Hand-over after the visit to the chip packaging plant

The plant makes processors on 300 mm wafers. Its blade saws chip the brittle top layers along the streets. It wants a multi-beam ultraviolet laser machine that grooves or cuts the streets, pod to pod, with nobody touching a wafer.

**Wafers and pods**
- Wafers are 300 mm across and 0.775 mm thick, 25 to a standard front-opening pod at 10 mm pitch. The lowest lies 44 mm above the pod's seat.
- Two load ports, with seats 900 mm above the floor and a docking stroke of 70 mm.
- Pods are changed while the machine cuts. The operator stands at the front, and the screen mustn't block the pods.

**Work**
- Every street of the wafer, in both directions, at 500 mm/s or more.
- Positioning within 2 µm.
- Twelve wafers an hour on their usual recipe.
- No cutting debris left on the chips.

**Site**
- Clean room at 22 ± 2 °C, with a raised floor.
- At most 2.3 m wide, 4.1 m long and 2.2 m high, with doors shut and screen folded away. At most 4.5 t.
- 400 V three-phase, fused at 16 A. Air at 6 bar, nitrogen, pure water and cooling water arrive at the rear in 12 mm tube.
- Fume exhaust is a 101.6 mm duct from above. A 19 mm drain and a 50.8 mm wet exhaust lie under the floor.
- A leak mustn't reach the floor below.

**Safety**
- No laser light outside. Doors stay locked while it runs. Emergency stops at front and rear.

**Business**
- About 40 machines a year. This is a premium product: accuracy and uptime count before price, though waste doesn't.
- We build special machinery in small runs. Forty a year won't pay for moulds or press dies, and our only deburring machine is a tumbler for pieces up to 300 mm long.

**Design reasoning**

**Three rooms in a row**

Three things in this brief fight each other. Cutting wants stillness and darkness, wafers want clean falling air, and chiller, fume collector and transformer bring heat and vibration. I give each its own room inside one cabinet, 1950 wide and 3200 deep: handler in front (to y = 1173), laser room in the middle (1399 long), service bay behind (628).

Putting the services beside the laser room would shorten the machine. But the bay's floor of 628 x 1950, laid along the laser room's 1399, would be 875 wide; beside a granite base of 1560 that makes 2435, over the 2300 limit. In a row, the length with load ports and rear stop button is 458 + 3200 + 54 = 3712, which fits.

**Where the microns are kept**

I could move the optics over a resting wafer. The beam splitter, however, must be imaged into the objective, or the beams wander off the lens. A relay of f 150 and f 350 does this with the splitter 137 before its first lens: the image lies 350 + (350/150)² × (150 − 137) = 421 behind the second. A lens travelling 300 would ruin that. So the optics rest and the wafer moves.

Lens and wafer must share one body. If the stage stood on isolators and the head on the frame, every sway would appear in the cut. A granite base therefore carries two granite pillars and a bridge, with laser and optics on top. Stone takes no thread, so screws go into bonded inserts. Eight M16 screws tie the pillars to base and bridge. Drawn to 35 kN, each bears on a 40 mm washer: over the base's 20 mm holes that is 35,000 / 943 = 37 MPa on the stone.

For the stage, two stacked rail slides would be simpler, but the wafer would ride on the errors of both. Instead the x mover floats on four air pads directly on the lapped base, and a granite beam guides it. Only the beam runs on rails, in y. The mover weighs about 36 kg by estimate. Its iron-core motor also pulls it down with 950 N, so the pads carry 353 + 950 = 1303 N of their 2660 N, a useful preload.

Sideways, four fixed pads would be a trap. If the motor warms the aluminium mover by 10 K, the 156 mm between its cheeks grows by 0.037, and the air film is only about 0.01. So two pads are fixed, and the two opposite slide on disc springs of 215 N. That growth changes the preload by only about 2 N.

Travel in x is ±200. At 210 N the mover gains 5.8 m/s² and reaches 500 mm/s in 21 mm; there are 50 beyond each edge of the wafer. Travel in y is −350 to +170: ±150 for the streets, and −350 brings the chuck to the handler. The chuck turns ±190 degrees for the second set of streets. Its top is porous alumina 293.8 across, so the wafer is held over nearly its whole back and overlaps the solid rim by 3.

**The hand-over sets the isolators**

The hand's fork reaches round the near edge of wafer and chuck. Its bore of 316 leaves 8 round the wafers in a pod, but only 3 round the 310 chuck. Soft air springs would isolate better and let the chuck wander into the fork. I choose rubber-air isolators of 780 N/mm, with stops at 1 mm. Four under roughly 2.2 t give 6 Hz. I estimate 0.3 of shift from the stage's travel and 0.6 of sway from its reversals.

The robot has two links of 380 and a hand of 380. A track along the ports would allow shorter links but adds an axis that sheds dust beside the wafers. From its fixed place, the farthest wrist position, at the right port, is 713 away; the links reach 760, and links of 350 would fall short. The blade is 3 thick, of alumina for stiffness, and enters slots of 10 pitch. The lift covers 925 to 1240; the slots lie at 944 to 1184. On the way to the chuck an aligner finds edge, notch and code.

The port door is pulled 55 inward and lowered 320. Its top then lies at 902, below the first wafer.

**Debris, water and light**

Suction at the cut takes the fume, but molten spatter sticks. I therefore coat each wafer with water-soluble resin first and wash it off afterwards. Both jobs need a spinning table, a bowl and a drain, so one cell does both. The table lifts 50 for the exchange, so that the fork passes above the splash ring.

Under the cell stands a one-piece tray of 11 litres. A stray nozzle at 1.3 l/min would take about eight minutes to fill it. A burst supply hose would be quicker, so a leak sensor in the tray shuts the inlet valves. In the service bay a welded kerb, with its own sensor and drain, surrounds the water joints.

Pods are changed while the laser runs, so the wafer passes the partition through a slit of 336 x 50. Its shutter overlaps the slit by 15 above and below, and drops 75 to clear it. An open slit closes the beam shutter, which turns the beam into a cooled dump. Each of the six doors has a guard lock that stays locked without power.

**Made forty times a year**

- *Frame:* sawn square steel tube, MIG welded and powder coated, with 76.2 tube below. The cutting unit's weight lies toward the rear, so each rear isolator brings about 6.6 kN to its cross rail, 180 from the foot: 1190 N m, or about 42 MPa.
- *Skin:* laser-cut steel sheet, folded and coated. A panel hooks in by two tabs and is held by one screw from below, so the outside wipes clean. Sheets too long for our tumbler must be brushed on both sides before folding.
- *Brackets, slides and robot links:* milled 6061, mostly anodised, with holes finished in drill jigs where the pattern matters.
- *Granite:* sawn, drilled and lapped only where something rides or seats.
- *Ceramics:* pressed, fired and ground; only the thin sole under the robot's blade is cut from cast tape and fired.
- *Drip tray:* PVC, vacuum formed over one simple raised tool; welding it from sheet would put seams where it must hold water. That tool is still a mould, which by the brief forty a year won't pay for. This stays open: its cost must be worked out and our management asked, or the tray welded after all.

I buy laser, lenses, motors, guides, air pads, isolators, fan filter, chiller, collector and switchgear.

**Order of assembly**

Weld and coat the frame, then set the isolators. Build the cutting unit aside, from base to optics, and lower it through the open top. Fit the service bay, slit shutter, aligner, robot, spin cell and fan filter. Lay cables and hoses as their units go in, then hang panels and doors. Bolt on the ports, and last the console.

**Check against the brief**

- Pods: met. Seats at 900, stroke 70, all 25 slots within the lift.
- Screen clear of pods: met; 142 between folded monitor and left port.
- All streets, 500 mm/s: met on travel and force, with the mover's mass still to be weighed.
- 2 µm: to be tested, at both ends of the room's 22 ± 2 °C. The 110 of aluminium between alignment camera and lens change by 0.005 in 2 K, so a routine that measures this distance anew must be worked out first.
- Twelve an hour: to be tested. One hand and one cell for coating and washing are the likely bottlenecks.
- Clean chips: to be tested.
- Size: met, at 2010 x 3712 x 1955 over stop buttons, console collar, ports and exhaust stack, within 2300 x 4100 x 2200.
- Mass: met by estimate, 3900 kg of 4500. Whether the raised floor bears this on the machine's feet isn't shown; the plant must tell us its permitted load.
- Supply: met; 6000 / (√3 × 400) = 8.7 A of 16. Tubes, duct and wet exhaust match the site. There are two 19 mm drains, 2.7 m apart, for the site's single line; a tee and 4 m of hose come with the machine and join them, with a steady fall, under the raised floor.
- Leaks: not met yet. Tray and kerb guard the cell and the service bay, but the laser's coolant fittings have only a sensor, and neither the coolant hoses nor the water hose between the rooms have a tray under them. Before release, the fittings at laser and beam dump need trays drained into the kerb, and these hoses outer tubes that open only over a tray or the kerb; then all of it is to be tested. To be worked out are a steady fall for the trays' drains, and wider passages for the outer tubes through the rear partition.
- Light: to be measured at every seam. Door locks: met. Stops: met at rear and right side; missed at the front, where the button is free only with the screen folded: swung fully out, the screen hangs in front of that button. The design can't be released without a second front stop under the screen, which swings out with it, and the reach to both must be tested. To be worked out are its cable, which has to follow both joints of the arm, and a plug with two more poles for the stop chain, as three stops fill the eight it has. The model still lacks this second stop, as well as the trays and outer tubes named under leaks, and the tee and hose that join the two drains.
- Price: not costed.
- Uptime: not shown; service intervals and the life of wearing parts have yet to be worked out.

One weak spot stays open: isolators at 6 Hz do nothing against floor vibration below about 8.5 Hz. We must ask the plant how its floor moves there, and work out before release what reaches the cut. Two I accept: the 3 mm round the chuck needs careful teaching of the robot. The alignment camera sits 110 beside the lens and sees only 240 of the wafer's width; for the rest the chuck must turn. 
One I don't accept: brushing large sheets is a step that our shop isn't equipped for yet, and burred edges cut hands. I release these sheets only once we have a supplier who delivers them cut and brushed on both sides, at a higher price.

design.py (build123d, millimetres) builds the pieces and their assembly, and ends with product, the parts list, where each made piece names the folder of its shop programs. Its other words: bodies: what moves as one, the first standing still; joins: how the copies of a body hold; joints: a tree, each at 0 in the pose drawn; stops: copies that meet at the end of a range; couples: gears, screws, belts and cables; order: each copy with the way it comes from, and how far; show: about six seconds of the product at work; yearly: how many are made in a year; spec: the ratings, loads, sizes and flows of such a product; drives: what moves each axis; tools: tool points with their payload; harnesses: wires and cables with their ends, holds and runs, cut to length. Part 1 of 10:

FILE: design.py
"""Multi-beam UV laser wafer dicing and grooving machine with two 300 mm load ports.

Sizes come first, then the modelling features, then each module: its screw patterns, its pieces and how it is fitted.
"""
import itertools
import math
from contextlib import contextmanager
from dataclasses import dataclass, replace

from build123d import *


def row(count, pitch, mid=0):
    """Evenly spaced places about mid."""
    return tuple(mid + (k - (count - 1) / 2) * pitch for k in range(count))


# ---- Stock: sheet gauges, and plate in sixteenths of an inch
GA20, GA16, GA14, GA13, GA11 = 0.91, 1.52, 1.9, 2.28, 3.04
PL3, PL4, PL5, PL6, PL8, PL10, PL12, PL16 = 4.76, 6.35, 7.94, 9.53, 12.7, 15.88, 19.05, 25.4
TIGHT = 0.03  # interference of a press fit
BRUSHED_EDGE = 0.3  # laser-cut metal is deburred by brush on both sides, before it is folded or coated; its edges are drawn square

# ---- Screws, by thread: pitch, clearance hole, cap head, key. Those of moving parts go in with thread lock.
THREADS = {2: (0.4, 2.4, 3.8, 1.5), 3: (0.5, 3.4, 5.5, 2.5), 4: (0.7, 4.5, 7, 3), 5: (0.8, 5.5, 8.5, 4), 6: (1, 6.6, 10, 5),
           8: (1.25, 9, 13, 6), 10: (1.5, 11, 16, 8), 16: (2, 17.5, 24, 14)}
SLOT_FLOAT = 2  # each way, for a screw far from the one that locates its sheet
SCREW_LENGTHS = (4, 5, 6, 8, 10, 12, 16, 20, 25, 30, 35, 40, 45, 50, 60, 70, 80, 90, 100, 160, 260)

# ---- The 300 mm wafer
WAFER_D, WAFER_T, WAFER_NOTCH = 300, 0.775, 1

# ---- Cabinet: x from its middle, y from the face of the front panels, z from the floor
WIDTH, DEPTH, HEIGHT = 1950, 3200, 1900
SKIN = 38.1  # from the face of the panels to the frame
SILL_TOP, CAP_UNDER = 124, HEIGHT - PL3
PANEL_T, FRONT_PANEL_DEPTH, PANEL_DEPTH, PANEL_SCREW_BACK = GA14, 33, 28, 18
PANEL_GAP, PANEL_TAB_W, PANEL_TAB_IN, PANEL_TAB_PLAY = 3, 20, 58, 0.7
TAB_NOTCH = (PANEL_TAB_W + 2 * PANEL_TAB_PLAY, PANEL_T + 2 * PANEL_TAB_PLAY)
POST_SEAL, LIGHT_STOP_Z = (20, 13), (590, 690)
FRONT_GAP, SEAM = 15, 4
FRONT_SEAMS = (-818.5, -226.5, 293.5, 813.5)
HANDLER_SEAM, LASER_ROOM = 614, (1173, 2572)
REAR_SEAM = 780
LINTEL_TOP, WAIST = 1411, (622, 622 + PL12)
PLINTH_BOTTOM, PLINTH_BACK, TAB_W = 40, 6, 48
SHORT_PLINTH = 600  # longer ones have slots for their far screws
HOOK_HOLE, HOOK_PITCH, ROOF_SLOT, ROOF_SLOT_PITCH = 12, 800, (150, 10), (170, 22)
DOOR_GAP, PIVOT_IN, PIVOT_BACK, STRIKER_IN = 3, 18, 14, 90
DOOR_PLAY, BUSH_SEAT = 1, 9
STILE, STILE_END, LOCK_W, LOCK_Y, LOCK_H, STRIKER_D, STRIKER_L = (76.2, 25.4), 22, 64, (36, 76), 40, 12, 20
LOCK_KEY_HOLE, LOCK_KEY_X = 12, 23
DOOR_FAN_SIDE, DOOR_FAN_HOLE, DOOR_FAN_D = 323, 292, 250
LIGHT_LIP, LIGHT_LIP_BACK, HOOK_KEY_HOLE, HOOK_KEY_AT = 24, 33, 8, (16, 1100)
DOOR_TOP = CAP_UNDER - DOOR_GAP - DOOR_PLAY
DOOR_SWING, CORNER_DOOR_SWING = 118.4, 115  # until the door lies on the panel beside it

# ---- Frame
BASE_TUBE, BASE_WALL, TUBE, TUBE_WALL, BASE_UNDER = 76.2, PL3, 50.8, 3.175, 100
FRAME_X, FRAME_Y = WIDTH / 2 - SKIN, (SKIN, DEPTH - SKIN)
BASE_TOP, ROOF_UNDER = BASE_UNDER + BASE_TUBE, HEIGHT + 3
POST_TOP, DECK_TOP, INNER_X, POST_X = ROOF_UNDER - TUBE, BASE_TOP + PL4, FRAME_X - TUBE, FRAME_X - TUBE / 2
BAY_Y = (SKIN + TUBE / 2, *LASER_ROOM, DEPTH - SKIN - TUBE / 2)
FRONT_POSTS_X = (-818.5, -240, 295.5, 831)
ISOLATOR_X, ISOLATOR_Y, ISOLATOR_PAD = 600, (1400, 2280), 240
FOOT_X, FOOT_Y = 780, (290, *ISOLATOR_Y, DEPTH - SKIN - BASE_TUBE / 2)
FOOT_BLOCK_D, FOOT_BLOCK_H = 50.8, 50
ROBOT_RAIL_Y = 530
CROSS_RAILS_Y = tuple(sorted((SKIN + BASE_TUBE / 2, ROBOT_RAIL_Y, *LASER_ROOM, *FOOT_Y)))
CARRIER_TOP, CARRIER_Y = 1585, (BAY_Y[0] + TUBE, HANDLER_SEAM + TUBE)
CEILING_GAP, CEILING_HINGE_ROOM = 2, 56
FFU_SIZE, FFU_AT, FFU_RIM = (1175, 575, 250), (150, 390), 20  # FFU 1175 x 575
AIR_BAFFLE_X, AIR_BAFFLE, AIR_BAFFLE_Z, AIR_WINDOW, AIR_WINDOW_Z = -270, (1100, 62), (1330, 1545), (250, 85), 1490
PARTITION_T, DECK_SLOT = GA13, (130, 16)
DECK_VENTS = ((row(2, 170, -550), row(9, 45, 810)), (230, row(6, 45, 720)),
              ((*row(3, 170, -70), *row(2, 170, 600)), (175, 220, 350)), (row(2, 170, 600), (395, 440)))

# ---- Linear motor, 210 N
MAGNET_W, MAGNET_PLATE, MAGNET_H, MAGNET_HOLES = 80, 4.5, 8.2, 72
MAGNET_PAIRS, MAGNET_PITCH = 6, 120  # the coil's pull of 950 N lifts the plate by 0.14 at most
MAGNET_CLEARANCE = 4.8  # the track is ordered with holes to ISO 273 coarse
COIL_L, COIL_W, COIL_TOP, COIL_GAP, COIL_LEAD = 146, 77, 40, 0.5, 68
MAGNETS_L, SCALE_L = 672, 660

# ---- Rails as cut. They are lightly loaded, so every second hole is screwed; the plugged ones are left out
STAGE_RAIL_L, SHORT_RAIL_L, LIFT_RAIL_L = 800, 160, 440

# ---- NEMA 17 steppers, compact cylinders of bore 25, vane actuators
NEMA_SIDE, NEMA_HOLES, NEMA_PILOT, NEMA_SHAFT = 42.3, 31, 22, 5
NUT_FLANGE, NUT_FLANGE_T, NUT_BODY, NUT_L, NUT_CIRCLE = 22, 3.5, 10.2, 15, 16
BALL_NUT_FLANGE, BALL_NUT_BODY, BALL_NUT_CIRCLE, FOCUS_MOTOR_PILOT = 27, 14, 21, 30  # ball screw 8 x 1; its nut passes the motor's seat
CYLINDER_SIDE, CYLINDER_HOLES, CYLINDER_AXIS, CYLINDER_DEAD, ROD_D, ROD_OUT, ROD_LOCK_L = 39.5, 26, 30, 39, 10, 6, 32
VANE_D, VANE_L, VANE_HOLES, VANE_SHAFT = 42, 29, 50, 6
SHAFT_FLAT, KEY_HUB_D = 0.5, 15.5

# ---- Threaded sensors, and the buffers that end a slide's travel
SENSOR_D, SENSOR_PITCH, SENSOR_GAP, HOME_SENSOR_L, OPTICAL_SENSOR_L = 8, 1, 1, 60, 25
BUFFER_D, BUFFER_STUD, OVERTRAVEL = 16, 6, 3

# ---- Load ports: x from the port's middle
PORT_X, PORT_W, PORT_TOP, PORT_BOTTOM = (16, 569), 470, 1387, 58
PORT_BACK = SKIN - PL6
PORT_FACE = PORT_BACK - PL12
FASCIA_FACE, FASCIA_BOTTOM, FASCIA_OPENING_TOP = PORT_FACE - PL8, 755, 1245
LAMP_PLATE, LAMP_PLATE_Z, PORT_LAMPS_X, PORT_LAMPS_Z = (255, 67), 1296.5, row(7, 34.5), 1300
LAMP_COLOURS, LAMP_BOARD_SIZE = ("yellow",) * 3 + ("green",) * 3 + ("red",), (250, 38, 1.6, 2)
SEAT_Z, POD_Y, DOCK_STROKE = 900, -166, 70  # load port: the docked pod's door lies at y = 0
SEAT_PINS, VEE_APEX = ((-115, 80), (115, 80), (0, -120)), 14.5  # load port, from the wafers' axis
POD_DOOR, POD_DOOR_Z, KEY_X, DOOR_PINS = (365, 20, 307), 166.5, 129, ((70, 105), (-70, -105))  # port door
SEAT_PIN_SHANK, DOOR_PIN_SHANK = 9, 6
FIRST_SLOT, SLOT_PITCH, SLOTS, POD_LOCK_Y = 44, 10, 25, -72
POD_HALF, POD_SHOULDER, POD_NOSE, POD_Z, POD_WALL, POD_RIM = 177, -88, -180, (5, 311), 3, (190, 131, 330)
SHELF_HALF, SHELF_KNEE, SHELF_NOSE, SHELF_FRONT, SHELF_Z = 197, -316, 146, -458, (758, 879)
COLUMN_HALF, COLUMN_KNEE, COLUMN_NOSE, COLUMN_FRONT, COLUMN_BOTTOM = 194, -175, 96, -228, 130
CART_SENSOR, CART_SENSOR_Z = (32, 12), 263
LIGHT_GRID = (254, 14)
DOOR_PULL, PULL_STROKE, DOOR_DROP, DOOR_LIFT_Z = 55, 60, 320, 640  # the stroke that is left presses the door shut
DOOR_ARM, PULL_BAR, PULL_LUG, DOOR_COVER_BACK = (44, 30), (32, 38), 10, 44
TROLLEY_HALF, TROLLEY_Y, TROLLEY_Z, TROLLEY_NOSE, TROLLEY_PIVOT, TROLLEY_TILT = 182, (-328, 34), (-21, 20), 25, (0, -8, 88), 5.5
TROLLEY_BAR_W, TROLLEY_HOLES = 50.8, ((12, -12), (26, 11))
CASTOR_X, CASTOR_Y, CASTOR_D, CASTOR_TRAIL, CASTOR_DROP = 156, (-292, -20), 40, 20, 44

# ---- Console and controls on the left corner strip
CONSOLE_X, CONSOLE_Y, ARM_L = -905, -62, 302
BRACKET_Z, BRACKET_T, POLE_D, SWIVEL_D = (971, 1124), 23, 38, 30
BRACKET_BEVEL = (34, 6)  # runs out clear of the screws' counterbores
ARM_SLIT, STOP_PIN_D, STOP_PIN_L, STOP_GROOVE, STOP_GROOVE_DEPTH = 2, 6.35, 19.05, 7, 5
COLLAR_Z, ARM_Z, SWIVEL_WASHER_T, SWIVEL_END_PLAY = (994, 1011), (1011, 1083), 4, 0.9
YOKE_Z, HANGER_Z = (ARM_Z[1] + SWIVEL_WASHER_T, 1159), (950, ARM_Z[0] - SWIVEL_WASHER_T - SWIVEL_END_PLAY)
CONSOLE_SWING, POLE_STOP_R, SWIVEL_STOP_R, KNOB_X = 90, 25.5, 23.5, -64
MONITOR_SIZE, MONITOR_BEZEL, MONITOR_AT, MONITOR_TILT, VESA, SCREEN_ROOM = (484, 40, 291), 28, (0, -54, 1324), 5, 75, 1.5
TRAY_SIZE, TRAY_AT, TRAY_TILT, TRAY_BEAM_W, TRAY_BEAM_T = (430, 210), (0, -370, 943), 6, 82, 25
BUTTON_Z, BUTTON_STRIP = row(4, 49, 1528.5), (46, 197)
FRONT_STOP_Z, SIDE_STOP_AT, SOCKET_Z = 1200, (103, 1205), 739
SIGNAL_W, SIGNAL_H, SIGNAL_OUT, SIGNAL_Z, SIGNAL_PITCH, SIGNAL_LENS, SIDE_SIGNAL_Y = 78, 175, 38, 1765, 30, 21, 3095
PULL_AT, PULL_L, PULL_OUT = (36, 1348), 222, 15
HOLSTER_W, GRIP_W, SCANNER_X = 92, 40, 6

# ---- Cutting stage: x and y from the lens' axis, z from the granite's face
LENS_Y, GRANITE_TOP = 1780, 700
GRANITE_X, GRANITE_Y, GRANITE_T, CORE_DRILL = 780, (-540, 660), 250, 20
INSERTS, BOND_LINE = {6: (12, 20), 8: (16, 24), 16: (28, 45)}, 0.25  # by thread: diameter and length
WAY_INSERT, WAY_INSERT_X, BEAM_INSERT, INSERT_CORNER, ISOLATOR_SPIGOT = (140, 870), 505, (640, 86), 12, (39, 60)
SLING_HOLE, SLING_HOLES_Y = (40, 150), row(2, 630, 155)  # about the cutting unit's centre of mass
STONE_WASHER = (17, 40, 6)  # DIN 7349; the screws are drawn to 100 N m, 35 kN, which is 37 MPa on the stone
PILLAR_SIZE, PILLAR_AT, BRIDGE_Y, BRIDGE_Z = (170, 430), (695, 380), (100, 660), (520, 680)
STAGE_X_RANGE, STAGE_Y_RANGE, CHUCK_TURN, PIN_LIFT = (-200, 200), (-350, 170), 190, 10
STAGE_RAIL_X, STAGE_MOTOR_X, STAGE_SCALE_X = 560, 480, 529
SADDLE_X, SADDLE_L, BEAM_L, BEAM_W, BEAM_Z = (435, 585), 250, 1070, 120, (58, 138)
MOVER_SIZE, MOVER_TOP_L, MOVER_UNDER, CHEEK_Y, AIR_FILM = (330, 320), 380, 36, 78, 0.01
GUIDE_PAD_D, GUIDE_PAD_H, GUIDE_STUD, DISC_SPRING, DISC_COUNT = 50, 13, 10, (10.2, 20, 0.5), 6
CHUCK_D, CHUCK_TOP, CHUCK_T, POROUS_D, POROUS_T, LIFT_PIN_CIRCLE = 310, 370, 30, 294, 8, 96  # wafer chuck 300
PIN_SLEEVE_D, SLEEVE_BOND, RIM_BOND = 12, 0.5, 0.1  # the rim centres the porous plate; epoxy fills both gaps
LIFT_PIN_THREAD, LIFT_PIN_RELIEF, VACUUM_PORT, VACUUM_SLEEVE_D = 4, (3, 1.5), (40, 0), 14
DAMPER_L, DAMPER_POST_W, DAMPER_POST_FOOT = 26, 84, 16

# ---- Cutting head and beam train
BEAM_HEIGHT, OUT_LEG_Y, RETURN_LEG_Y, TURN_X = 760, 530, 220, 620
BOARD_X, BOARD_Y, OPTICS_COVER_H, OPTICS_CABLES_X, PURGE_PORT = (-680, 720), (115, 650), 165, (152, 510), (-220, 750)
LASER_LINES = ((-50, 0), (55, -20), (30, -20))  # umbilical, coolant flow and return: y and z from the beam
FOCUS_RANGE, FOCUS_SLIDE_Z, HEAD_PLATE_Z = (-5, 15), (488, 640), (470, 800)
HOOD_Z, HOOD_BORE, DUCT_D, DUCT_WALL, DUCT_Z, DUCT_HOLE = (382, 420), 52, 31.75, 1.5, 401, 72
PURGE_CONE_D, PURGE_CONE_BORE, PURGE_CONE_MOUTH, PURGE_CONE_Z, PURGE_INLET_Z = 62, 49.6, 16, (392, 452), 425
BEAM_TUBE_D, BEAM_TUBE_WALL, BEAM_TUBE_Z = 19.05, 1.5, (515, BEAM_HEIGHT - 16)
WHEEL_X, WHEEL_D, WHEEL_CIRCLE, FILTER_X, RELAY_FOCUS, COLLIMATOR_FOCUS, BLADE_TRAVEL = 541, 110, 76, 280, 150, 350, 4
FILTER_BORE, FILTER_BLADE_X, FILTER_BLADE_W, FILTER_BLADE_Z, FILTER_BEVEL = 14, (3, 22), 16, 7, 20
FLAG_X, FLAG_REACH, FLAG_W, FLAG_Z, FLAG_HEEL, FLAG_BEVEL, FLAG_MIRROR = 70, 36, 16, (12, 26), 28, 12, (12.7, 3)
DUMP_AT, DUMP_PORTS, DUMP_PORT_Z = (86, OUT_LEG_Y + 60), 18, -47

# ---- Wafer robot
ROBOT_AT, ROBOT_FOOT = (-70, ROBOT_RAIL_Y), (340, 290)  # the folded arm swings clear of ports and aligner
HAND_Z, HAND_Z_RANGE = 1160, (925, 1240)  # the blade's face; at the top, the arm passes over the spin cell
LINK_L, LINK_H, HAND_L = 380, 58, 380
ROBOT_HOME = (130, 600, 90)  # the wafer's middle and the hand's heading, with the arm folded between stations
LIFT_TUBE_D, LIFT_TUBE_BORE, LIFT_TUBE_L, LIFT_FLAT, COLUMN_TOP, SPINE_W, COLUMN_FORE = 127, 101.6, 515, 60, 735, 276, -95
LIFT_RAIL_Z, LIFT_MOTOR_AT, BALL_SCREW_L, SPINE_WINDOW = 490, (101, 5, 343), 385, (270, 690)
LIFT_BRACKET_WEB, LIFT_BRACKET_UNDER = (112, 137), 300
CABLE_BUSH = (12, 14, 20)  # bore, seat, flange
YOKE_HALF, YOKE_NECK, YOKE_SHOULDER, YOKE_TIP, YOKE_T = 160, 36, 150, 285, (-14, 5)
BLADE_T, BLADE_HALF, BLADE_GAP, BLADE_ROOT, BLADE_TIP = 3, 100, 144, (165, 220), HAND_L + 70
SOLE_T, CHANNEL_W, CHANNEL_DEPTH, SUCTION_DEPTH, SUCTION_Y = 0.8, 4, 0.8, 0.5, (275, 400)
FIBRE_HEAD, FIBRE_AT, ROBOT_CABLE_HOLE, COLUMN_FAN_Z = (14, 4), (113, 262), 20, 236

# ---- Aligner: x and y from the wafer's axis
ALIGNER_AT = (PORT_X[1], 950)
NICHE_HALF, NICHE_Y, ALIGNER_TABLE, BACKLIGHT_Z, ALIGNER_CHUCK_TOP, NICHE_ROOF = 215, (-198, 194), 1052, (1112, 1130), HAND_Z - 5, 1262
TOP_TRAY_Y, TOP_TRAY_Z, TOP_TRAY_SEAM, CATCH_TRAY_Z, ALIGNER_TOP = (-385, 194), (1320, 1380), 175, (955, 1000), 1470
CLIP_HOLE, CLIP_PITCH = 4.5, 15
LEG_FLANGE, STEM_D, STEM_WALL, UNION_THREAD, ALIGNER_PILOT = 30, 6.35, 0.9, 24, (19.9, 22)

# ---- Coating and cleaning cell: x and y from the spindle
CELL_AT = (-630, 339)
BENCH_SIZE, BENCH_UNDER, BOWL_D, BOWL_TOP, SPLASH_TOP, SPRAY_HOOD_TOP = (440, 470), 850, 400, 960, 990, 1070
BOWL_WALL, BOWL_FLOOR, BOWL_FALL, CHIMNEY_D, CHIMNEY_BORE, SPINDLE_BORE, SPINDLE_SPIGOT = 12, 20, 3, 56, 40, 12, 19.96
SPIN_TABLE_D, SPIN_TABLE_TOP, SPIN_MOTOR_Z, NOZZLE_AT, NOZZLE_Z, NOZZLE_SWING = 130, 965, 780, (-178, -165), 1035, 50
SPIN_PLATE_D, SPIN_PLATE_T, NOZZLE_TAIL, NOZZLE_BEND, NOZZLE_TIP, NOZZLE_WALL = 119.8, 5, 27, 19, SPLASH_TOP + 6, 2.1
NOZZLE_PARK, NOZZLE_LINE_AT, GUTTER_CIRCLE, GUTTER_HOLE = 2, (-14, -31), 354, 6
SPIN_STROKE, ELBOW_BACK, ELBOW_DROP, POST_LIP_SEAL, SCUPPER_D, SCUPPERS = 50, 33, 24, (28.6, 4), 16, ((195, -140), (195, 140))
DRAIN_AT, DRAIN_THREAD, DRAIN_STUB_AT, DRAIN_STUB_D = (155, -56), 24, (265, -110), 19.05
MIST_AT, MIST_D, MIST_BORE, MIST_Z, MIST_STUB_AT, MIST_STUB_D = (96, -122), 50, 44, (815, 925), (270, -180), 50.8
STUB_WALL, STUB_Z, DRIP_TRAY_H, DRIP_TRAY_WALL, DRIP_TRAY_DRAFT = 1.5, (-50, 40), 45, 3, 4
DRIP_TRAY_X, DRIP_TRAY_Y = (-240, 314), (-248, 248)

# ---- Slit shutter between handler and laser room
SLIT, SLIT_Z, SHUTTER_STROKE, SHUTTER_W = (336, 50), GRANITE_TOP + CHUCK_TOP + 6, 75, 372  # slit 300

# ---- Service bay
ELECTRICS_SIZE, ELECTRICS_AT, AIR_PLATE_SIZE, AIR_PLATE_AT, PLATE_STAND_OFF = (740, 1100), (-470, 1250), (640, 400), (470, 1620), 30
DIN_RAIL_L, DIN_RAIL_Z, DUCTS_Z, DRIVE_ROW_Z, DRIVE_COUNT, DRIVE_PITCH = 560, (420, -260), (280, -110), 85, 4, 130
SERVICE_SHELF_X, SERVICE_SHELF_Y, SERVICE_SHELF_Z, SHELF_LEG = (60, 540), (-440, -9), 1130, 38.1
EXHAUST_D, EXHAUST_WALL, EXHAUST_SPIGOT, EXHAUST_GAP, EXHAUST_PROUD = 101.6, 1.5, 40, 35, 50
BUND_X, BUND_Y, BUND_KERB, BUND_BEND, BUND_DRAIN_AT, BUND_SENSOR_AT = (-877, -50), (2634, 3134), (PL4, PL16), 15, (-487, 2950), (-487, 3020)
WATER_VALVE_D, WATER_VALVE_L = 36, 70
RECEIVER_AT, RECEIVER_D, RECEIVER_H, RECEIVER_STUD = (35, 2900), 160, 560, 12
WIRE_DUCT_L, DUCT_SLOT, DUCT_PITCH, EARTH_STUD_Z, DOOR_BOND_AT = 640, 14, 20, 1600, (60, 1680)
EARTH_COLLAR, EARTH_LUG, PANEL_BOND_AT = 6, 1, (35, 1720)

# ---- Ways of cables and hoses
LANES = {"wet": -830, "console": 60, "cell": 130, "robot": 290, "ports": 390, "aligner": 450}  # x along the floor, from service bay to handler
HOSE_DROPS = {"isolators": -470, "stage": -412, "cell": -360, "robot": -320, "ports": -280, "aligner": -240}  # x down the laser room's rear wall
HOSE_LEVELS = {"cell": 300, "robot": 340, "ports": 380, "aligner": 420}  # z along that wall, to the lanes
LANE_ARCH, TIE_HOLE, TIE_PITCH, SOCKET_PROUD, CABLE_HOLE = (36, 44), 7, 14, 6, 13
GROMMET_LIP, GROMMET_NOSE = 1, 3
ROOF_GROMMET, ROOF_GROMMET_X, ROOF_GROMMET_Z, CONSOLE_GROMMET, CONSOLE_GROMMET_X = (19, 25, 29), 840, 1820, (12, 16, 21), -868  # bore, hole, flange
GROMMET_FLANGE_T, MEMBRANE_T, MEMBRANE_LIP = 2, 3, 7
HOSE_ENTRY_X, HOSE_ENTRY_Z, CABLE_ENTRY_X, CABLE_ENTRY_Z = (175, 830), (1295, 1395), (-540, -175), (540, 645)  # as seen from the rear
Y_LOOP_X, Y_LOOP_END, X_LOOPS_Y, TROUGH_Y, TROUGH_X, TROUGH_TAB_Z, UNION_D, UNION_H = 412, -72, (180, 212), (164, 236), 485, BEAM_Z[1] + 1, 30, 30


# ======== Modelling features ========

CUT = Mode.SUBTRACT
HERE = Location()
UP, DOWN, LEFT, RIGHT, FORE, AFT = (0, 0, 1), (0, 0, -1), (-1, 0, 0), (1, 0, 0), (0, -1, 0), (0, 1, 0)
ALONG = {"x": RIGHT, "y": AFT, "z": UP}


def pm(half, mid=0):
    """Two places, half to each side of mid."""
    return mid - half, mid + half


def span(size):
    """From and to: a pair as it is, a length about zero."""
    return tuple(sorted(size)) if isinstance(size, tuple) else pm(size / 2)


def grid(*axes):
    """Every combination of the given coordinates."""
    return list(itertools.product(*(a if isinstance(a, tuple) else (a,) for a in axes)))


def diagonal(x, y, z):
    """Two opposite corners."""
    return [(-x, -y, z), (x, y, z)]


def polar(radius, angle, *height):
    return (radius * math.cos(math.radians(angle)), radius * math.sin(math.radians(angle)), *height)


def ring(diameter, count, *height, start=0):
    return [polar(diameter / 2, start + 360 * k / count, *height) for k in range(count)]


def mirrored(half):
    """An outline from its right half."""
    return half + [(-u, *rest) for u, *rest in reversed(half) if u]


def seat(point, normal=UP, along=None):
    """The place at a point whose z is the normal."""
    return Plane(point, x_dir=along or (AFT if abs(normal[0]) > 0.9 else RIGHT), z_dir=normal).location


def plane(axis, at):
    """The sketch plane across an axis: (y, z) across x, (x, z) across y, (x, y) across z."""
    return {"x": Plane.YZ.offset(at), "y": Plane.XZ.offset(-at), "z": Plane.XY.offset(at)}[axis]


def prism(axis, outline, length, mode=Mode.ADD):
    """Extrudes an outline; a third number at a corner is its radius."""
    start, end = span(length)
    with BuildSketch(plane(axis, start)) as section:
        Polygon(*[p[:2] for p in outline], align=None)
        for radius in sorted({p[2] for p in outline if p[2:] and p[2]}):
            corners = [p[:2] for p in outline if p[2:] == (radius,)]
            fillet([v for v in section.vertices() if any(math.dist((v.X, v.Y), c) < 1e-4 for c in corners)], radius)
    extrude(section.sketch, end - start, dir=ALONG[axis], mode=mode)


def block(x, y, z, mode=Mode.ADD, r=0, axis="z"):
    """Extrudes a rectangle, with radius r on the edges along the axis."""
    sizes = {"x": x, "y": y, "z": z}
    length = sizes.pop(axis)
    (u0, u1), (v0, v1) = map(span, sizes.values())
    pads(axis, u1 - u0, v1 - v0, length, [((u0 + u1) / 2, (v0 + v1) / 2)], mode, r)


def pads(axis, wide, high, length, centres, mode=Mode.ADD, r=0):
    """Extrudes a pattern of rectangles: pads, pockets or vents."""
    start, end = span(length)
    with BuildSketch(plane(axis, start)) as section, Locations(*centres):
        if r:
            RectangleRounded(wide, high, r)
        else:
            Rectangle(wide, high)
    extrude(section.sketch, end - start, dir=ALONG[axis], mode=mode)


def boss(axis, diameter, length, *centres, mode=Mode.ADD):
    """Extrudes circles, about the axis itself if no centre is given."""
    start, end = span(length)
    with BuildSketch(plane(axis, start)) as section, Locations(*(centres or [(0, 0)])):
        Circle(diameter / 2)
    extrude(section.sketch, end - start, dir=ALONG[axis], mode=mode)


def bore(axis, diameter, length, *centres):
    boss(axis, diameter, length, *centres, mode=CUT)


def turned(*profile, mode=Mode.ADD):
    """Revolves a profile of (diameter, z) about z."""
    with BuildSketch(Plane.XZ) as section:
        Polygon(*[(d / 2, z) for d, z in profile], align=None)
    revolve(section.sketch, Axis.Z, mode=mode)


def round_corners(part, axis, radius, *places):
    """Fillets the edges along an axis that lie nearest to the places."""
    edges = part.edges().filter_by(Axis((0, 0, 0), ALONG[axis]))
    across = plane(axis, 0)
    fillet([min(edges, key=lambda e: math.dist(tuple(across.to_local_coords(e.center()))[:2], place)) for place in places], radius)


def arc_slot(centre, radius, start, angle, width, z):
    with BuildSketch(plane("z", z[0])) as section:
        with BuildLine(mode=Mode.PRIVATE):
            path = CenterArc(centre, radius, start, angle)
        SlotArc(path, width)
    extrude(section.sketch, z[1] - z[0], dir=UP, mode=CUT)


def folded(axis, path, length, t):
    """Sheet bent along a path on its outer face. The inner radius is t, or the third number at a corner."""
    points = [Vector(p[:2]) for p in path]
    inside = math.copysign(1, sum(a.cross(b).Z for a, b in zip(points, points[1:] + points[:1])))
    normals = [Vector(0, 0, inside).cross(b - a).normalized() for a, b in zip(points, points[1:])]
    outer, inner = [], []
    for given, point, before, after in zip(path, points, normals[:1] + normals, normals + normals[-1:]):
        turn, r = before.cross(after).Z * inside, given[2] if given[2:] else t
        radii = (0, 0) if abs(turn) < 1e-9 else (r + t, r) if turn > 0 else (r, r + t)
        behind = point + (before + after) * (t / (1 + before.dot(after)))
        outer.append((point.X, point.Y, radii[0]))
        inner.append((behind.X, behind.Y, radii[1]))
    prism(axis, outer + inner[::-1], length)


def corner_relief(t):
    return 2 * t + 0.3


def tray(axis, x, y, z, t):
    """Sheet with four flanges and relieved corners. Along the axis its size runs from the outer face to the rim."""
    sizes = {"x": x, "y": y, "z": z}
    face, rim = sizes.pop(axis)
    relief = corner_relief(t)
    for across, along in itertools.permutations(sizes):
        (a, b), (start, end) = span(sizes[across]), span(sizes[along])
        path = [(a, rim), (a, face), (b, face), (b, rim)]
        folded(along, path if across < axis else [p[::-1] for p in path], (start + relief, end - relief), t)


@dataclass(frozen=True)
class Screws:
    """A pattern of like screws. Each place lies under a head; grip is the length in clearance holes, sink the counterbore."""
    kind: str
    d: int
    length: float
    grip: float
    sink: float
    places: tuple

    @property
    def name(self):
        return f"{self.kind} screw M{self.d}x{self.length}"

    def at(self, *frames):
        return replace(self, places=tuple(frame * place for frame in frames for place in self.places))

    def within(self, frame):
        return self.at(frame.inverse())

    def threads(self):
        pitch = THREADS[self.d][0]
        return [thread(self.d, pitch, (p * Pos(Z=-self.grip)).position, (p * Pos(Z=-self.length - 2 * pitch)).position) for p in self.places]


def screws(d, through, head, points, kind="Cap", sunk=False, bite=None):
    """Screws at points on the tapped face, through so much material, with their heads toward head and at most bite in the thread."""
    sink = d + 0.5 if sunk is True else sunk or 0
    length = max(n for n in SCREW_LENGTHS if n <= through - sink + (bite or 2 * d))
    return Screws(kind, d, length, through - sink, sink, tuple(seat(p, head) * Pos(Z=through - sink) for p in points))


def set_screws(d, length, head, points, sink=10):
    """Set screws whose tips bear at the points."""
    return Screws("Set", d, length, 0, sink, tuple(seat(p, head) * Pos(Z=length) for p in points))


def thread(d, pitch, start, end, male=False):
    return {"male": male, "d": d, "pitch": pitch, "from": numbers(start), "to": numbers(end)}


def numbers(vector):
    return [round(v, 4) + 0.0 for v in vector]


def drill(*patterns):
    """Counterbores, clearance holes and tapped holes, as far as each lies in the piece."""
    for s in patterns:
        pitch, clear, head, _ = THREADS[s.d]
        head = {"Cap": head + 1, "Button": 2 * s.d + 1, "Set": s.d}[s.kind]
        depth = s.length + 3 * pitch
        steps = [(d, z) for d, top, bottom in ((head, s.sink, 0), (clear, 0, -s.grip), (s.d, -s.grip, -depth)) if top > bottom for z in (top, bottom)]
        with BuildPart() as tool:
            turned((0, s.sink), *dict.fromkeys(steps), (0, -depth))
        with Locations(*s.places):
            add(tool.part, mode=CUT)


def slotted(pattern, fixed=0):
    """Clearance in a sheet: a round hole at the screw that locates it, and slots that point to that hole at the others."""
    clear, datum = THREADS[pattern.d][1], pattern.places[fixed]
    drill(replace(pattern, places=(datum,)))
    for place in pattern.places:
        if place is not datum:
            with BuildSketch(Plane(place.position, x_dir=place.position - datum.position, z_dir=place.z_axis.direction)) as section:
                SlotCenterToCenter(2 * SLOT_FLOAT, clear)
            extrude(section.sketch, -pattern.grip, mode=CUT)


def make_screw(kind, d, length):
    _, _, head, key = THREADS[d]
    with BuildPart() as p:
        if kind == "Cap":
            turned((0, -length), (d, -length), (d, 0), (head, 0), (head, 0.9 * d), (head - 0.2 * d, d), (0, d))
            socket = (0.45 * d, d)
        elif kind == "Button":
            turned((0, -length), (d, -length), (d, 0), (1.9 * d, 0), (1.9 * d, 0.1 * d), (1.5 * d, 0.36 * d), (0.85 * d, 0.55 * d), (0, 0.55 * d))
            key, socket = 0.63 * d, (0.2 * d, 0.55 * d)
        else:
            boss("z", d, (-length, 0))
            key, socket = 0.5 * d, (-0.4 * d, 0)
        prism("z", ring(key / math.cos(math.pi / 6), 6), socket, CUT)
    return p.part


# ======== The parts list, and how pieces are fitted ========

STEEL, SHEET, GALVANISED = "mild steel S235", "steel DC01", "galvanised steel DX51D"
ALU, ALU_SHEET, STAINLESS, ALUMINA, EPDM = "aluminium 6061-T6", "aluminium 5052-H32", "stainless steel 304", "ceramic Al2O3", "rubber EPDM"
WHITE, DARK, BLACK, GREY = "#f4f4f2 paint", "#48484a paint", "#202022 paint", "#b9bab8 paint"
ANODISED, BLACK_ANODISED, BRIGHT, STONE = "aluminium", "black anodised aluminium", "stainless steel", "#2b2d30 granite"
STANDARDS = {"Cap": "ISO4762", "Button": "ISO7380", "Set": "ISO4026"}

PIECES, PLACES, FASTENERS, BODIES = {}, {}, {}, {"frame": []}
JOINS, JOINTS, STOPS, COUPLES, DRIVES, TOOLS, MATES, ORDER = [], [], [], [], [], [], [], []
BENCHES = [ORDER]  # the steps of the machine, and of each group that is being built aside


def title(make):
    return make.__name__.removeprefix("make_").replace("_", " ").capitalize()


def listed(**entry):
    def enter(make):
        PIECES[title(make)] = entry if "bought" in entry else {"folder": make.__name__.removeprefix("make_"), **entry}
        return make
    return enter


def made(material=ALU, finish=ANODISED, **more):
    return listed(material=material, finish=finish, **more)


def bought(name, grams, finish="black plastic", material="aluminium", tapped=(), threads=(), **more):
    threads = [*threads, *(t for pattern in tapped for t in pattern.threads())]
    return listed(bought=name, grams=grams, finish=finish, material=material, **({"threads": threads} if threads else {}), **more)


def copies(make):
    piece = make()
    return [place * piece for place in PLACES[title(make)]]


def fasteners(name):
    piece = make_screw(*FASTENERS[name])
    return [place * piece for place in PLACES[name]]


@dataclass(frozen=True)
class Fitter:
    """Fits pieces to one body. Places and directions are given in the module's own frame."""
    frame: Location
    body: str = "frame"

    def at(self, place):
        return replace(self, frame=self.frame * place)

    def point(self, point):
        return numbers((self.frame * Pos(*point)).position)

    def way(self, direction):
        return numbers((self.frame * Pos(*direction)).position - self.frame.position)

    def copy(self, name, place=HERE):
        PLACES.setdefault(name, []).append(self.frame * place)
        BODIES.setdefault(self.body, []).append(f"{name}-{len(PLACES[name])}")
        return BODIES[self.body][-1]

    def step(self, names, way, travel=60, **more):
        """way: the direction it comes from, or a list of moves from its place outward, in the machine's axes, or a whole route."""
        if isinstance(way, list):
            way = {"path": [list(move) for move in way]}
        route = way if isinstance(way, dict) else {"from": self.way(way), "travel": travel}
        BENCHES[-1].append({"put": names, **route, **more})

    def put(self, make, way=UP, *patterns, at=HERE, travel=60, **joins):
        """Brings a piece from a direction, joins it to the copies named (weld=..., glue=...), and puts its screws in."""
        name = self.copy(title(make), at)
        self.step([name], way, travel)
        for how, others in joins.items():
            JOINS.extend([name, other, how] for other in ([others] if isinstance(others, str) else others))
        self.screw(*patterns)
        return name

    def unit(self, make, way, *others, travel=60, **more):
        """Brings a bought unit: its fixed part, and a (fitter, piece) for each other part."""
        names = [self.copy(title(make)), *(fitter.copy(title(part)) for fitter, part in others)]
        self.step(names, way, travel, **more)
        return names

    def screw(self, *patterns, lift=2, beyond=()):
        """beyond: the further moves outward, where no straight way leads to the holes."""
        for s in patterns:
            FASTENERS[s.name] = s.kind, s.d, s.length
            PIECES[s.name] = {"bought": f"{STANDARDS[s.kind]} M{s.d}x{s.length}", "finish": BRIGHT}
            for way, places in itertools.groupby(s.places, lambda place: self.at(place).way(UP)):
                travel = s.length + s.sink + lift
                route = {"path": [numbers(move) for move in (Vector(way) * travel, *beyond)]} if beyond else {"from": way, "travel": travel}
                BENCHES[-1].append({"put": [self.copy(s.name, place) for place in places], **route})

    def screw_each(self, pattern, lift=2):
        """One by one, where each is reached from a side of its own."""
        self.screw(*(replace(pattern, places=(place,)) for place in pattern.places), lift=lift)

    @contextmanager
    def group(self, name, way=UP, travel=60):
        """What is fitted inside is built aside, and then brought in as one."""
        BENCHES.append([])
        yield
        steps = BENCHES.pop()
        BENCHES[-1].append({"group": name, "steps": steps})
        self.step(["@" + name], way, travel)

    def joint(self, name, kind, axis, limits=None, at=(0, 0, 0), **more):
        """Gives the fitter of a new body, which has the joint's name."""
        JOINTS.append({"name": name, "type": kind, "on": self.body, "moves": name, "at": self.point(at), "axis": self.way(axis),
                       **({"range": list(limits)} if limits else {}), **more})
        return replace(self, body=name)

    def motor(self, driven, place, case, output, way, rating, travel=60):
        """Brings a motor or cylinder whose output is part of the driven body. rating: rated, peak, speed."""
        names = [self.copy(title(case), place), replace(self, body=driven.body).copy(title(output), place)]
        self.step(names, way, travel)
        if rating:
            driven.drive(names, *rating)
        return names

    def drive(self, by, rated, peak, speed, brake=False):
        DRIVES.append({"joint": self.body, "by": by, "rated": rated, "peak": peak, "speed": speed, "brake": brake})

    def stop(self, at, *between):
        STOPS.append({"joint": self.body, "at": at, "between": list(between)})

    def tool(self, on, at, payload):
        TOOLS.append({"on": on, "at": self.point(at), "payload_kg": payload})


# ======== Guides, motors and cylinders that several modules use

@dataclass(frozen=True)
class Guide:
    """A profile rail along x on z = 0, and its carriage."""
    name: str
    rail: tuple  # width, height, waist
    holes: tuple  # thread, pitch, counterbore depth
    carriage: tuple  # length, steel length, width, underside, top
    taps: tuple  # pitch along, pitch across, depth

    @property
    def top(self):
        return self.carriage[4]

    def rail_screws(self, length):
        d, pitch, sink = self.holes
        return screws(d, self.rail[1], UP, grid(row((length - 14) // pitch + 1, pitch), 0, 0), sunk=sink)

    def load_screws(self, through, sunk=False):
        return screws(self.holes[0], through, UP, grid(span(self.taps[0]), span(self.taps[1]), self.top), sunk=sunk, bite=self.taps[2])

    def section(self, length, play=0, mode=Mode.ADD):
        w, h, n = self.rail[0] / 2 + play, self.rail[1], self.rail[2] / 2 + play
        prism("x", mirrored([(w, 0), (w, 0.45 * h), (n, 0.58 * h), (n, 0.68 * h), (w, 0.8 * h), (w, h + play)]), length, mode)

    def cut_rail(self, length):
        with BuildPart() as p:
            self.section(length)
            drill(self.rail_screws(length))
        return p.part

    def runner(self):
        length, steel, wide, under, top = self.carriage
        with BuildPart() as p:
            block(steel, wide, (under, top))
            block(length, wide - 1, (under, top - 1))  # end caps and wipers
            self.section(length, 0.15, CUT)
            drill(self.load_screws(0))
        return p.part


GUIDE_20 = Guide("profile rail and carriage 20, standard, cut to length, 17.8 kN", (20, 17.5, 14.6), (5, 120, 8.5), (77.5, 50.5, 44, 4.6, 30), (36, 32, 6))
GUIDE_15 = Guide("profile rail and carriage miniature 15, standard, cut to length, 4.61 kN", (15, 10, 12.6), (3, 80, 4.5), (42.1, 26.7, 32, 4, 16), (20, 25, 4))
GROUND = dict(finish="ground steel", material="bearing steel")


@bought(GUIDE_20.name, 300, tapped=[GUIDE_20.load_screws(0)], **GROUND)
def make_guide_carriage():
    return GUIDE_20.runner()


@bought(GUIDE_15.name, 59, tapped=[GUIDE_15.load_screws(0)], **GROUND)
def make_miniature_carriage():
    return GUIDE_15.runner()


@bought(GUIDE_20.name, 350, **GROUND)
def make_short_rail():
    return GUIDE_20.cut_rail(SHORT_RAIL_L)


@bought(GUIDE_20.name, 1770, **GROUND)
def make_stage_rail():
    return GUIDE_20.cut_rail(STAGE_RAIL_L)


@bought(GUIDE_15.name, 170, **GROUND)
def make_miniature_rail():
    return GUIDE_15.cut_rail(SHORT_RAIL_L)


@bought(GUIDE_20.name, 970, **GROUND)
def make_lift_rail():
    return GUIDE_20.cut_rail(LIFT_RAIL_L)


RAILS = {make_short_rail: (GUIDE_20, SHORT_RAIL_L), make_lift_rail: (GUIDE_20, LIFT_RAIL_L), make_stage_rail: (GUIDE_20, STAGE_RAIL_L),
         make_miniature_rail: (GUIDE_15, SHORT_RAIL_L)}


class Slideway:
    """Like rails at the seats, each with carriages at the offsets from its middle; the load is screwed on through so much material."""

    def __init__(self, rail, seats, offsets, through, sunk=False):
        guide, length = RAILS[rail]
        self.rail, self.seats, self.offsets = rail, seats, offsets
        self.carriage = make_guide_carriage if guide is GUIDE_20 else make_miniature_carriage
        self.fixing = guide.rail_screws(length).at(*seats)
        self.load = guide.load_screws(through, sunk).at(*(s * Pos(X=x) for s in seats for x in offsets))
        self.length, self.run_on, self.rail_w = length, guide.carriage[0], guide.rail[0]

    def buffer_seats(self, travel, side):
        """Beside the first rail, where its carriage arrives just past each end of the travel."""
        reach = (self.run_on + BUFFER_D) / 2 + OVERTRAVEL
        return [self.seats[0] * Pos(self.offsets[0] + end + way * reach, side * ((self.rail_w + BUFFER_D) / 2 + 1)) for end, way in zip(travel, (-1, 1))]

    def fit(self, base, slider, end=1):
        """The rails are screwed down; then the carriages run on from one end."""
        for place in self.seats:
            base.at(place).put(self.rail, travel=30)
        base.screw(self.fixing)
        for place, x in itertools.product(self.seats, sorted(self.offsets, reverse=end < 0)):
            replace(base, body=slider.body).at(place).put(self.carriage, (end, 0, 0), at=Pos(X=x), travel=(self.length + self.run_on) / 2 - end * x + 2)


LINEAR_MOTOR = "iron-core linear motor 210 N, peak 450 N, 230 V 2.3 A, coil 146 x 77"
MAGNET_SCREWS = screws(4, MAGNET_PLATE, UP, grid(row(MAGNET_PAIRS, MAGNET_PITCH), span(MAGNET_HOLES), 0), "Button")


def coil_screws(through, sunk=True):
    return screws(5, through, UP, grid(pm(50), pm(25), COIL_TOP), sunk=sunk, bite=8)


@bought(LINEAR_MOTOR, 2730, "nickel", "steel and NdFeB magnet")
def make_magnet_track():
    with BuildPart() as p:
        block(MAGNETS_L, MAGNET_W, (0, MAGNET_PLATE))
        block(MAGNETS_L, 60, (MAGNET_PLATE, MAGNET_H))  # magnets under their cover
        seat_holes(MAGNET_CLEARANCE, MAGNET_PLATE, *MAGNET_SCREWS.places)
    return p.part


@bought(LINEAR_MOTOR, 1500, material="steel, copper and epoxy", tapped=[coil_screws(0, False)])
def make_linear_motor_coil():
    with BuildPart() as p:
        block(COIL_L, COIL_W, (MAGNET_H + COIL_GAP, COIL_TOP), r=2)
        drill(coil_screws(0, False))
    return p.part


def read_head_screws(through, sunk=True):
    return screws(3, through, UP, grid(pm(12), 0, GUIDE_20.top), sunk=sunk)


@bought("self-adhesive optical tape scale, pitch 20 um, 660 long", 12, "gold", "stainless steel")
def make_tape_scale():
    with BuildPart() as p:
        block(SCALE_L, 8, (0, 0.3))
    return p.part


@bought("optical encoder read head with reference mark and two limit switches, 5 V, 50 nm", 30, tapped=[read_head_screws(0, False)])
def make_read_head():
    with BuildPart() as p:
        block(35, 13.5, (2.4, GUIDE_20.top), r=1.5)
        drill(read_head_screws(0, False))
    return p.part


END_STOP_SCREWS = screws(6, 28, UP, grid(10, pm(17), 0), sunk=5, bite=PL5)


@made()
def make_end_stop():
    """Carries a buffer on its face x = 0."""
    with BuildPart() as p:
        block((0, 20), 50, (0, 28), r=3)
        block((0, 20), 20, (28, 50))
        bore("x", 6, (0, 20), (0, 38))
        drill(END_STOP_SCREWS)
    return p.part


@bought("polyurethane buffer 16 x 15 with stud M6 x 12", 8, "black rubber", "rubber", threads=[thread(6, 1, (0, 0, 0), (0, 0, -12), True)])
def make_buffer():
    with BuildPart() as p:
        turned((0, -12), (BUFFER_STUD, -12), (BUFFER_STUD, 0), (BUFFER_D, 0), (BUFFER_D, 10), (12, 15), (0, 15))
    return p.part


def seat_holes(d, depth, *places):
    """A hole under each place."""
    with Locations(*places):
        Cylinder(d / 2, depth, align=(Align.CENTER, Align.CENTER, Align.MAX), mode=CUT)


def barrel_sensor(length):
    """Its face is z = 0; the lead leaves at the other end."""
    with BuildPart() as p:
        turned((0, 0), (SENSOR_D - 1, 0), (SENSOR_D, -0.5), (SENSOR_D, 3 - length), (5, 3 - length), (4, -length), (0, -length))
    return p.part


def sensor_thread(length):
    return [thread(SENSOR_D, SENSOR_PITCH, (0, 0, -0.5), (0, 0, 3 - length), True)]


@bought("inductive sensor M8 x 1, 60 long, for all metals, with locking patch, 24 V 0.3 W", 20, "nickel", "brass", threads=sensor_thread(HOME_SENSOR_L))
def make_home_sensor():
    return barrel_sensor(HOME_SENSOR_L)


@bought("laser reflex sensor M8 x 1, 25 long, with locking patch, 24 V 0.4 W", 10, BRIGHT, "stainless steel", threads=sensor_thread(OPTICAL_SENSOR_L))
def make_optical_sensor():
    return barrel_sensor(OPTICAL_SENSOR_L)


@bought("optical leak sensor in a self-adhesive holder, 24 V 0.5 W", 20, "white plastic", "PVC")
def make_leak_sensor():
    with BuildPart() as p:
        turned((0, 0), (32, 0), (32, 2), (26, 2), (26, 12), (22, 14), (0, 14))
        block(32, 6, (0, 1), CUT)  # liquid creeps under the prism
    return p.part


def fit_end_stops(fitter, places):
    for place in places:
        fitter.at(place).put(make_end_stop, UP, END_STOP_SCREWS)
        fitter.at(place).put(make_buffer, LEFT, at=seat((0, 0, 38), LEFT), travel=14)


def nema_screws(through):
    return screws(3, through, UP, grid(span(NEMA_HOLES), span(NEMA_HOLES), 0), bite=4.5)


def stepper_screws(through):
    """Across the corners, for a motor that carries no thrust."""
    return screws(3, through, UP, diagonal(NEMA_HOLES / 2, NEMA_HOLES / 2, 0), bite=4.5)


def nut_screws(circle=NUT_CIRCLE):
    """Through the flange of a lead screw's nut, which seats on z = 0."""
    return screws(3, NUT_FLANGE_T, DOWN, ring(circle, 2, 0), bite=6.5)


def motor_case(side, length, pilot, shaft, pattern):
    """Flange on z = 0, body below."""
    with BuildPart() as p:
        block(side - 1, side - 1, (-length, 0), r=side / 6)
        block(side, side, (-9, 0), r=4)
        block(side, side, (-length, 9 - length), r=4)
        boss("z", pilot, (0, 2))
        bore("z", shaft + 0.1, (-30.1, 2))
        drill(pattern)
    return p.part

def motor_shaft(d, length, flat=0):
    with BuildPart() as p:
        boss("z", d, (-30, length))
        if flat:
            block((d / 2 - flat, d), d, (length - 15, length), CUT)
    return p.part


def lead_nut(flange=NUT_FLANGE, body=NUT_BODY, circle=NUT_CIRCLE):
    with BuildPart() as p:
        turned((8.1, -NUT_FLANGE_T), (flange, -NUT_FLANGE_T), (flange, 0), (body, 0), (body, NUT_L - NUT_FLANGE_T), (8.1, NUT_L - NUT_FLANGE_T))
        drill(nut_screws(circle))
    return p.part


def fit_screw_drive(base, slider, place, nut_at, parts, lead, rating, way, travel=60):
    """A motor whose shaft is the screw, with its nut nut_at from the flange. parts: case, screw, nut."""
    motor = base.at(place)
    rotor = motor.joint(slider.body + " screw", "hinge", UP)
    case, screw, nut = motor.unit(parts[0], way, (rotor, parts[1]), (replace(motor, body=slider.body).at(Pos(Z=nut_at)), parts[2]), travel=travel)
    along = Vector(next(j["axis"] for j in JOINTS if j["name"] == slider.body)).dot(Vector(motor.way(UP)))
    COUPLES.append({"follows": rotor.body, "drive": slider.body, "ratio": -360 * along / lead, "between": [screw, nut], "unit": True})
    slider.drive([case, screw], *rating)


STEPPER = "stepper motor size 17 with absolute encoder, 40 long, flat on shaft 5, 0.42 N m, 24 V 1.7 A"
STEPPER_RATING = (0.3, 0.42, 360)


@bought(STEPPER, 276, tapped=[nema_screws(0)])
def make_stepper_case():
    return motor_case(NEMA_SIDE, 40, NEMA_PILOT, NEMA_SHAFT, nema_screws(0))


@bought(STEPPER, 8, **GROUND)
def make_stepper_shaft():
    return motor_shaft(NEMA_SHAFT, 24, SHAFT_FLAT)


def cylinder_screws(through, length, sunk=False):
    """Into the pad on the side of a barrel of this length."""
    return screws(5, through, AFT, [(x, CYLINDER_AXIS, z) for x, z in zip(span(CYLINDER_HOLES), (30, length - 12))], "Cap" if sunk else "Button", sunk)


def rod_screw(through, length):
    return screws(6, through, UP, [(0, 0, length)], bite=13)


def cylinder_barrel(stroke, lock=0):
    """Rear face on z = 0. lock: the length of a rod lock on its front."""
    length = CYLINDER_DEAD + stroke
    with BuildPart() as p:
        block(CYLINDER_SIDE, (-CYLINDER_SIDE / 2, CYLINDER_AXIS), (0, length), r=4)
        pads("z", 4, 5, (0, length), grid(span(CYLINDER_SIDE - 4), 0), CUT)  # sensor grooves
        if lock:
            block(CYLINDER_SIDE - 2, CYLINDER_SIDE - 2, (length, length + lock), r=6)
        bore("z", ROD_D + 0.1, (8, length + lock))
        bore("y", 5, (-CYLINDER_SIDE / 2, -14), (0, 6), (0, length - 6))  # air ports M5
        drill(cylinder_screws(0, length))
    return p.part


def cylinder_rod(end, out=0):
    with BuildPart() as p:
        boss("z", ROD_D, (8 + out, end))
        drill(rod_screw(0, end))
    return p.part


CYLINDER_RATING = (247, 295, 150)


@dataclass(frozen=True)
class TorqueMotor:
    """A housed direct drive with bearing and encoder, standing on z = 0."""
    name: str
    d: int
    high: int
    hole: int
    face: int
    circles: tuple  # of the base's and of the rotor's screws
    tap: int

    def base_screws(self, through, sunk=False):
        return screws(self.tap, through, DOWN, ring(self.circles[0], 4, 0, start=45), sunk=sunk, bite=8)

    def load_screws(self, through, sunk=False):
        return screws(self.tap, through, UP, ring(self.circles[1], 3, self.high), sunk=sunk, bite=8)

    def stator(self):
        with BuildPart() as p:
            boss("z", self.d, (0, self.high - 4))
            chamfer(p.edges().filter_by(GeomType.CIRCLE), 1.5)
            block(36, pm(12, self.d / 2 + 4), (8, 30))  # cable outlet
            bore("z", self.face + 0.2, (15, self.high))
            bore("z", self.hole, (0, 15))
            drill(self.base_screws(0))
        return p.part

    def rotor(self):
        with BuildPart() as p:
            turned((self.hole, 15.1), (self.face, 15.1), (self.face, self.high), (self.hole, self.high))
            drill(self.load_screws(0))
        return p.part


@bought("silicon wafer 300 x 0.775", 128, "#39404d metal", "silicon", prop=True)
def make_wafer():
    with BuildPart() as p:
        boss("z", WAFER_D, (0, WAFER_T))
        prism("z", mirrored([(0, WAFER_D / 2 - WAFER_NOTCH), (2 * WAFER_NOTCH, WAFER_D / 2 + WAFER_NOTCH)]), (0, WAFER_T), CUT)
    return p.part


# ======== Frame ========
# Each wall has a frame of its own: x along it as seen from outside, y inward from the panels' face, z from the floor.

WALLS = {"front": HERE, "right": Pos(WIDTH / 2, 0) * Rot(Z=90), "left": Pos(-WIDTH / 2, 0) * Rot(Z=-90), "rear": Pos(0, DEPTH) * Rot(Z=180)}
PANEL_TOP = CAP_UNDER - PANEL_GAP
FULL_HEIGHT = (SILL_TOP, PANEL_TOP)


def between(a, b, gap=SEAM):
    return min(a, b) + gap / 2, max(a, b) - gap / 2


def opposite(along):
    return -along[1], -along[0]


HANDLER_DOOR_BAY = between(FRONT_PANEL_DEPTH + SEAM / 2, HANDLER_SEAM)
LASER_BAY = between(*LASER_ROOM)
SIDE_PANELS = {"handler": (between(HANDLER_SEAM, LASER_ROOM[0]), FULL_HEIGHT), "lower": (LASER_BAY, (SILL_TOP, WAIST[0] - PANEL_GAP)),
               "service": ((LASER_ROOM[1] + SEAM / 2, DEPTH), FULL_HEIGHT)}
LEFT_PANELS = {"handler": SIDE_PANELS["handler"][0], "laser": LASER_BAY, "service": SIDE_PANELS["service"][0]}
REAR_STRIP = between(REAR_SEAM, WIDTH / 2 - PANEL_DEPTH)
PANELS = {  # wall: {name: (along, height)}
    "front": {"console": ((-WIDTH / 2, FRONT_SEAMS[0] - FRONT_GAP / 2), FULL_HEIGHT),
              "tall": (between(*FRONT_SEAMS[0:2], FRONT_GAP), FULL_HEIGHT),
              "upper left": (between(*FRONT_SEAMS[1:3], FRONT_GAP), (LINTEL_TOP, PANEL_TOP)),
              "upper right": (between(*FRONT_SEAMS[2:4], FRONT_GAP), (LINTEL_TOP, PANEL_TOP)),
              "corner": ((FRONT_SEAMS[3] + FRONT_GAP / 2, WIDTH / 2), FULL_HEIGHT)},
    "right": SIDE_PANELS,
    "left": {name: (opposite(along), FULL_HEIGHT) for name, along in LEFT_PANELS.items()},
    "rear": {"mains": (opposite(REAR_STRIP), FULL_HEIGHT), "supply": (REAR_STRIP, FULL_HEIGHT)},
}
HANDLER_DOOR_W, LASER_DOOR_W, REAR_DOOR_W = HANDLER_DOOR_BAY[1] - HANDLER_DOOR_BAY[0], (LASER_ROOM[1] - LASER_ROOM[0]) / 2 - SEAM, REAR_SEAM - SEAM
DOORS = {  # name: wall, hinged edge, width (negative if hinged at the right), what it stands on
    "handler door": ("right", HANDLER_DOOR_BAY[0], HANDLER_DOOR_W, SILL_TOP),
    "right front laser door": ("right", LASER_BAY[0], LASER_DOOR_W, WAIST[1]),
    "right rear laser door": ("right", LASER_BAY[1], -LASER_DOOR_W, WAIST[1]),
    "spinner door": ("left", -HANDLER_DOOR_BAY[1], HANDLER_DOOR_W, SILL_TOP),
    "electrics door": ("rear", SEAM / 2 - REAR_SEAM, REAR_DOOR_W, SILL_TOP),
    "chiller door": ("rear", REAR_SEAM - SEAM / 2, -REAR_DOOR_W, SILL_TOP),
}
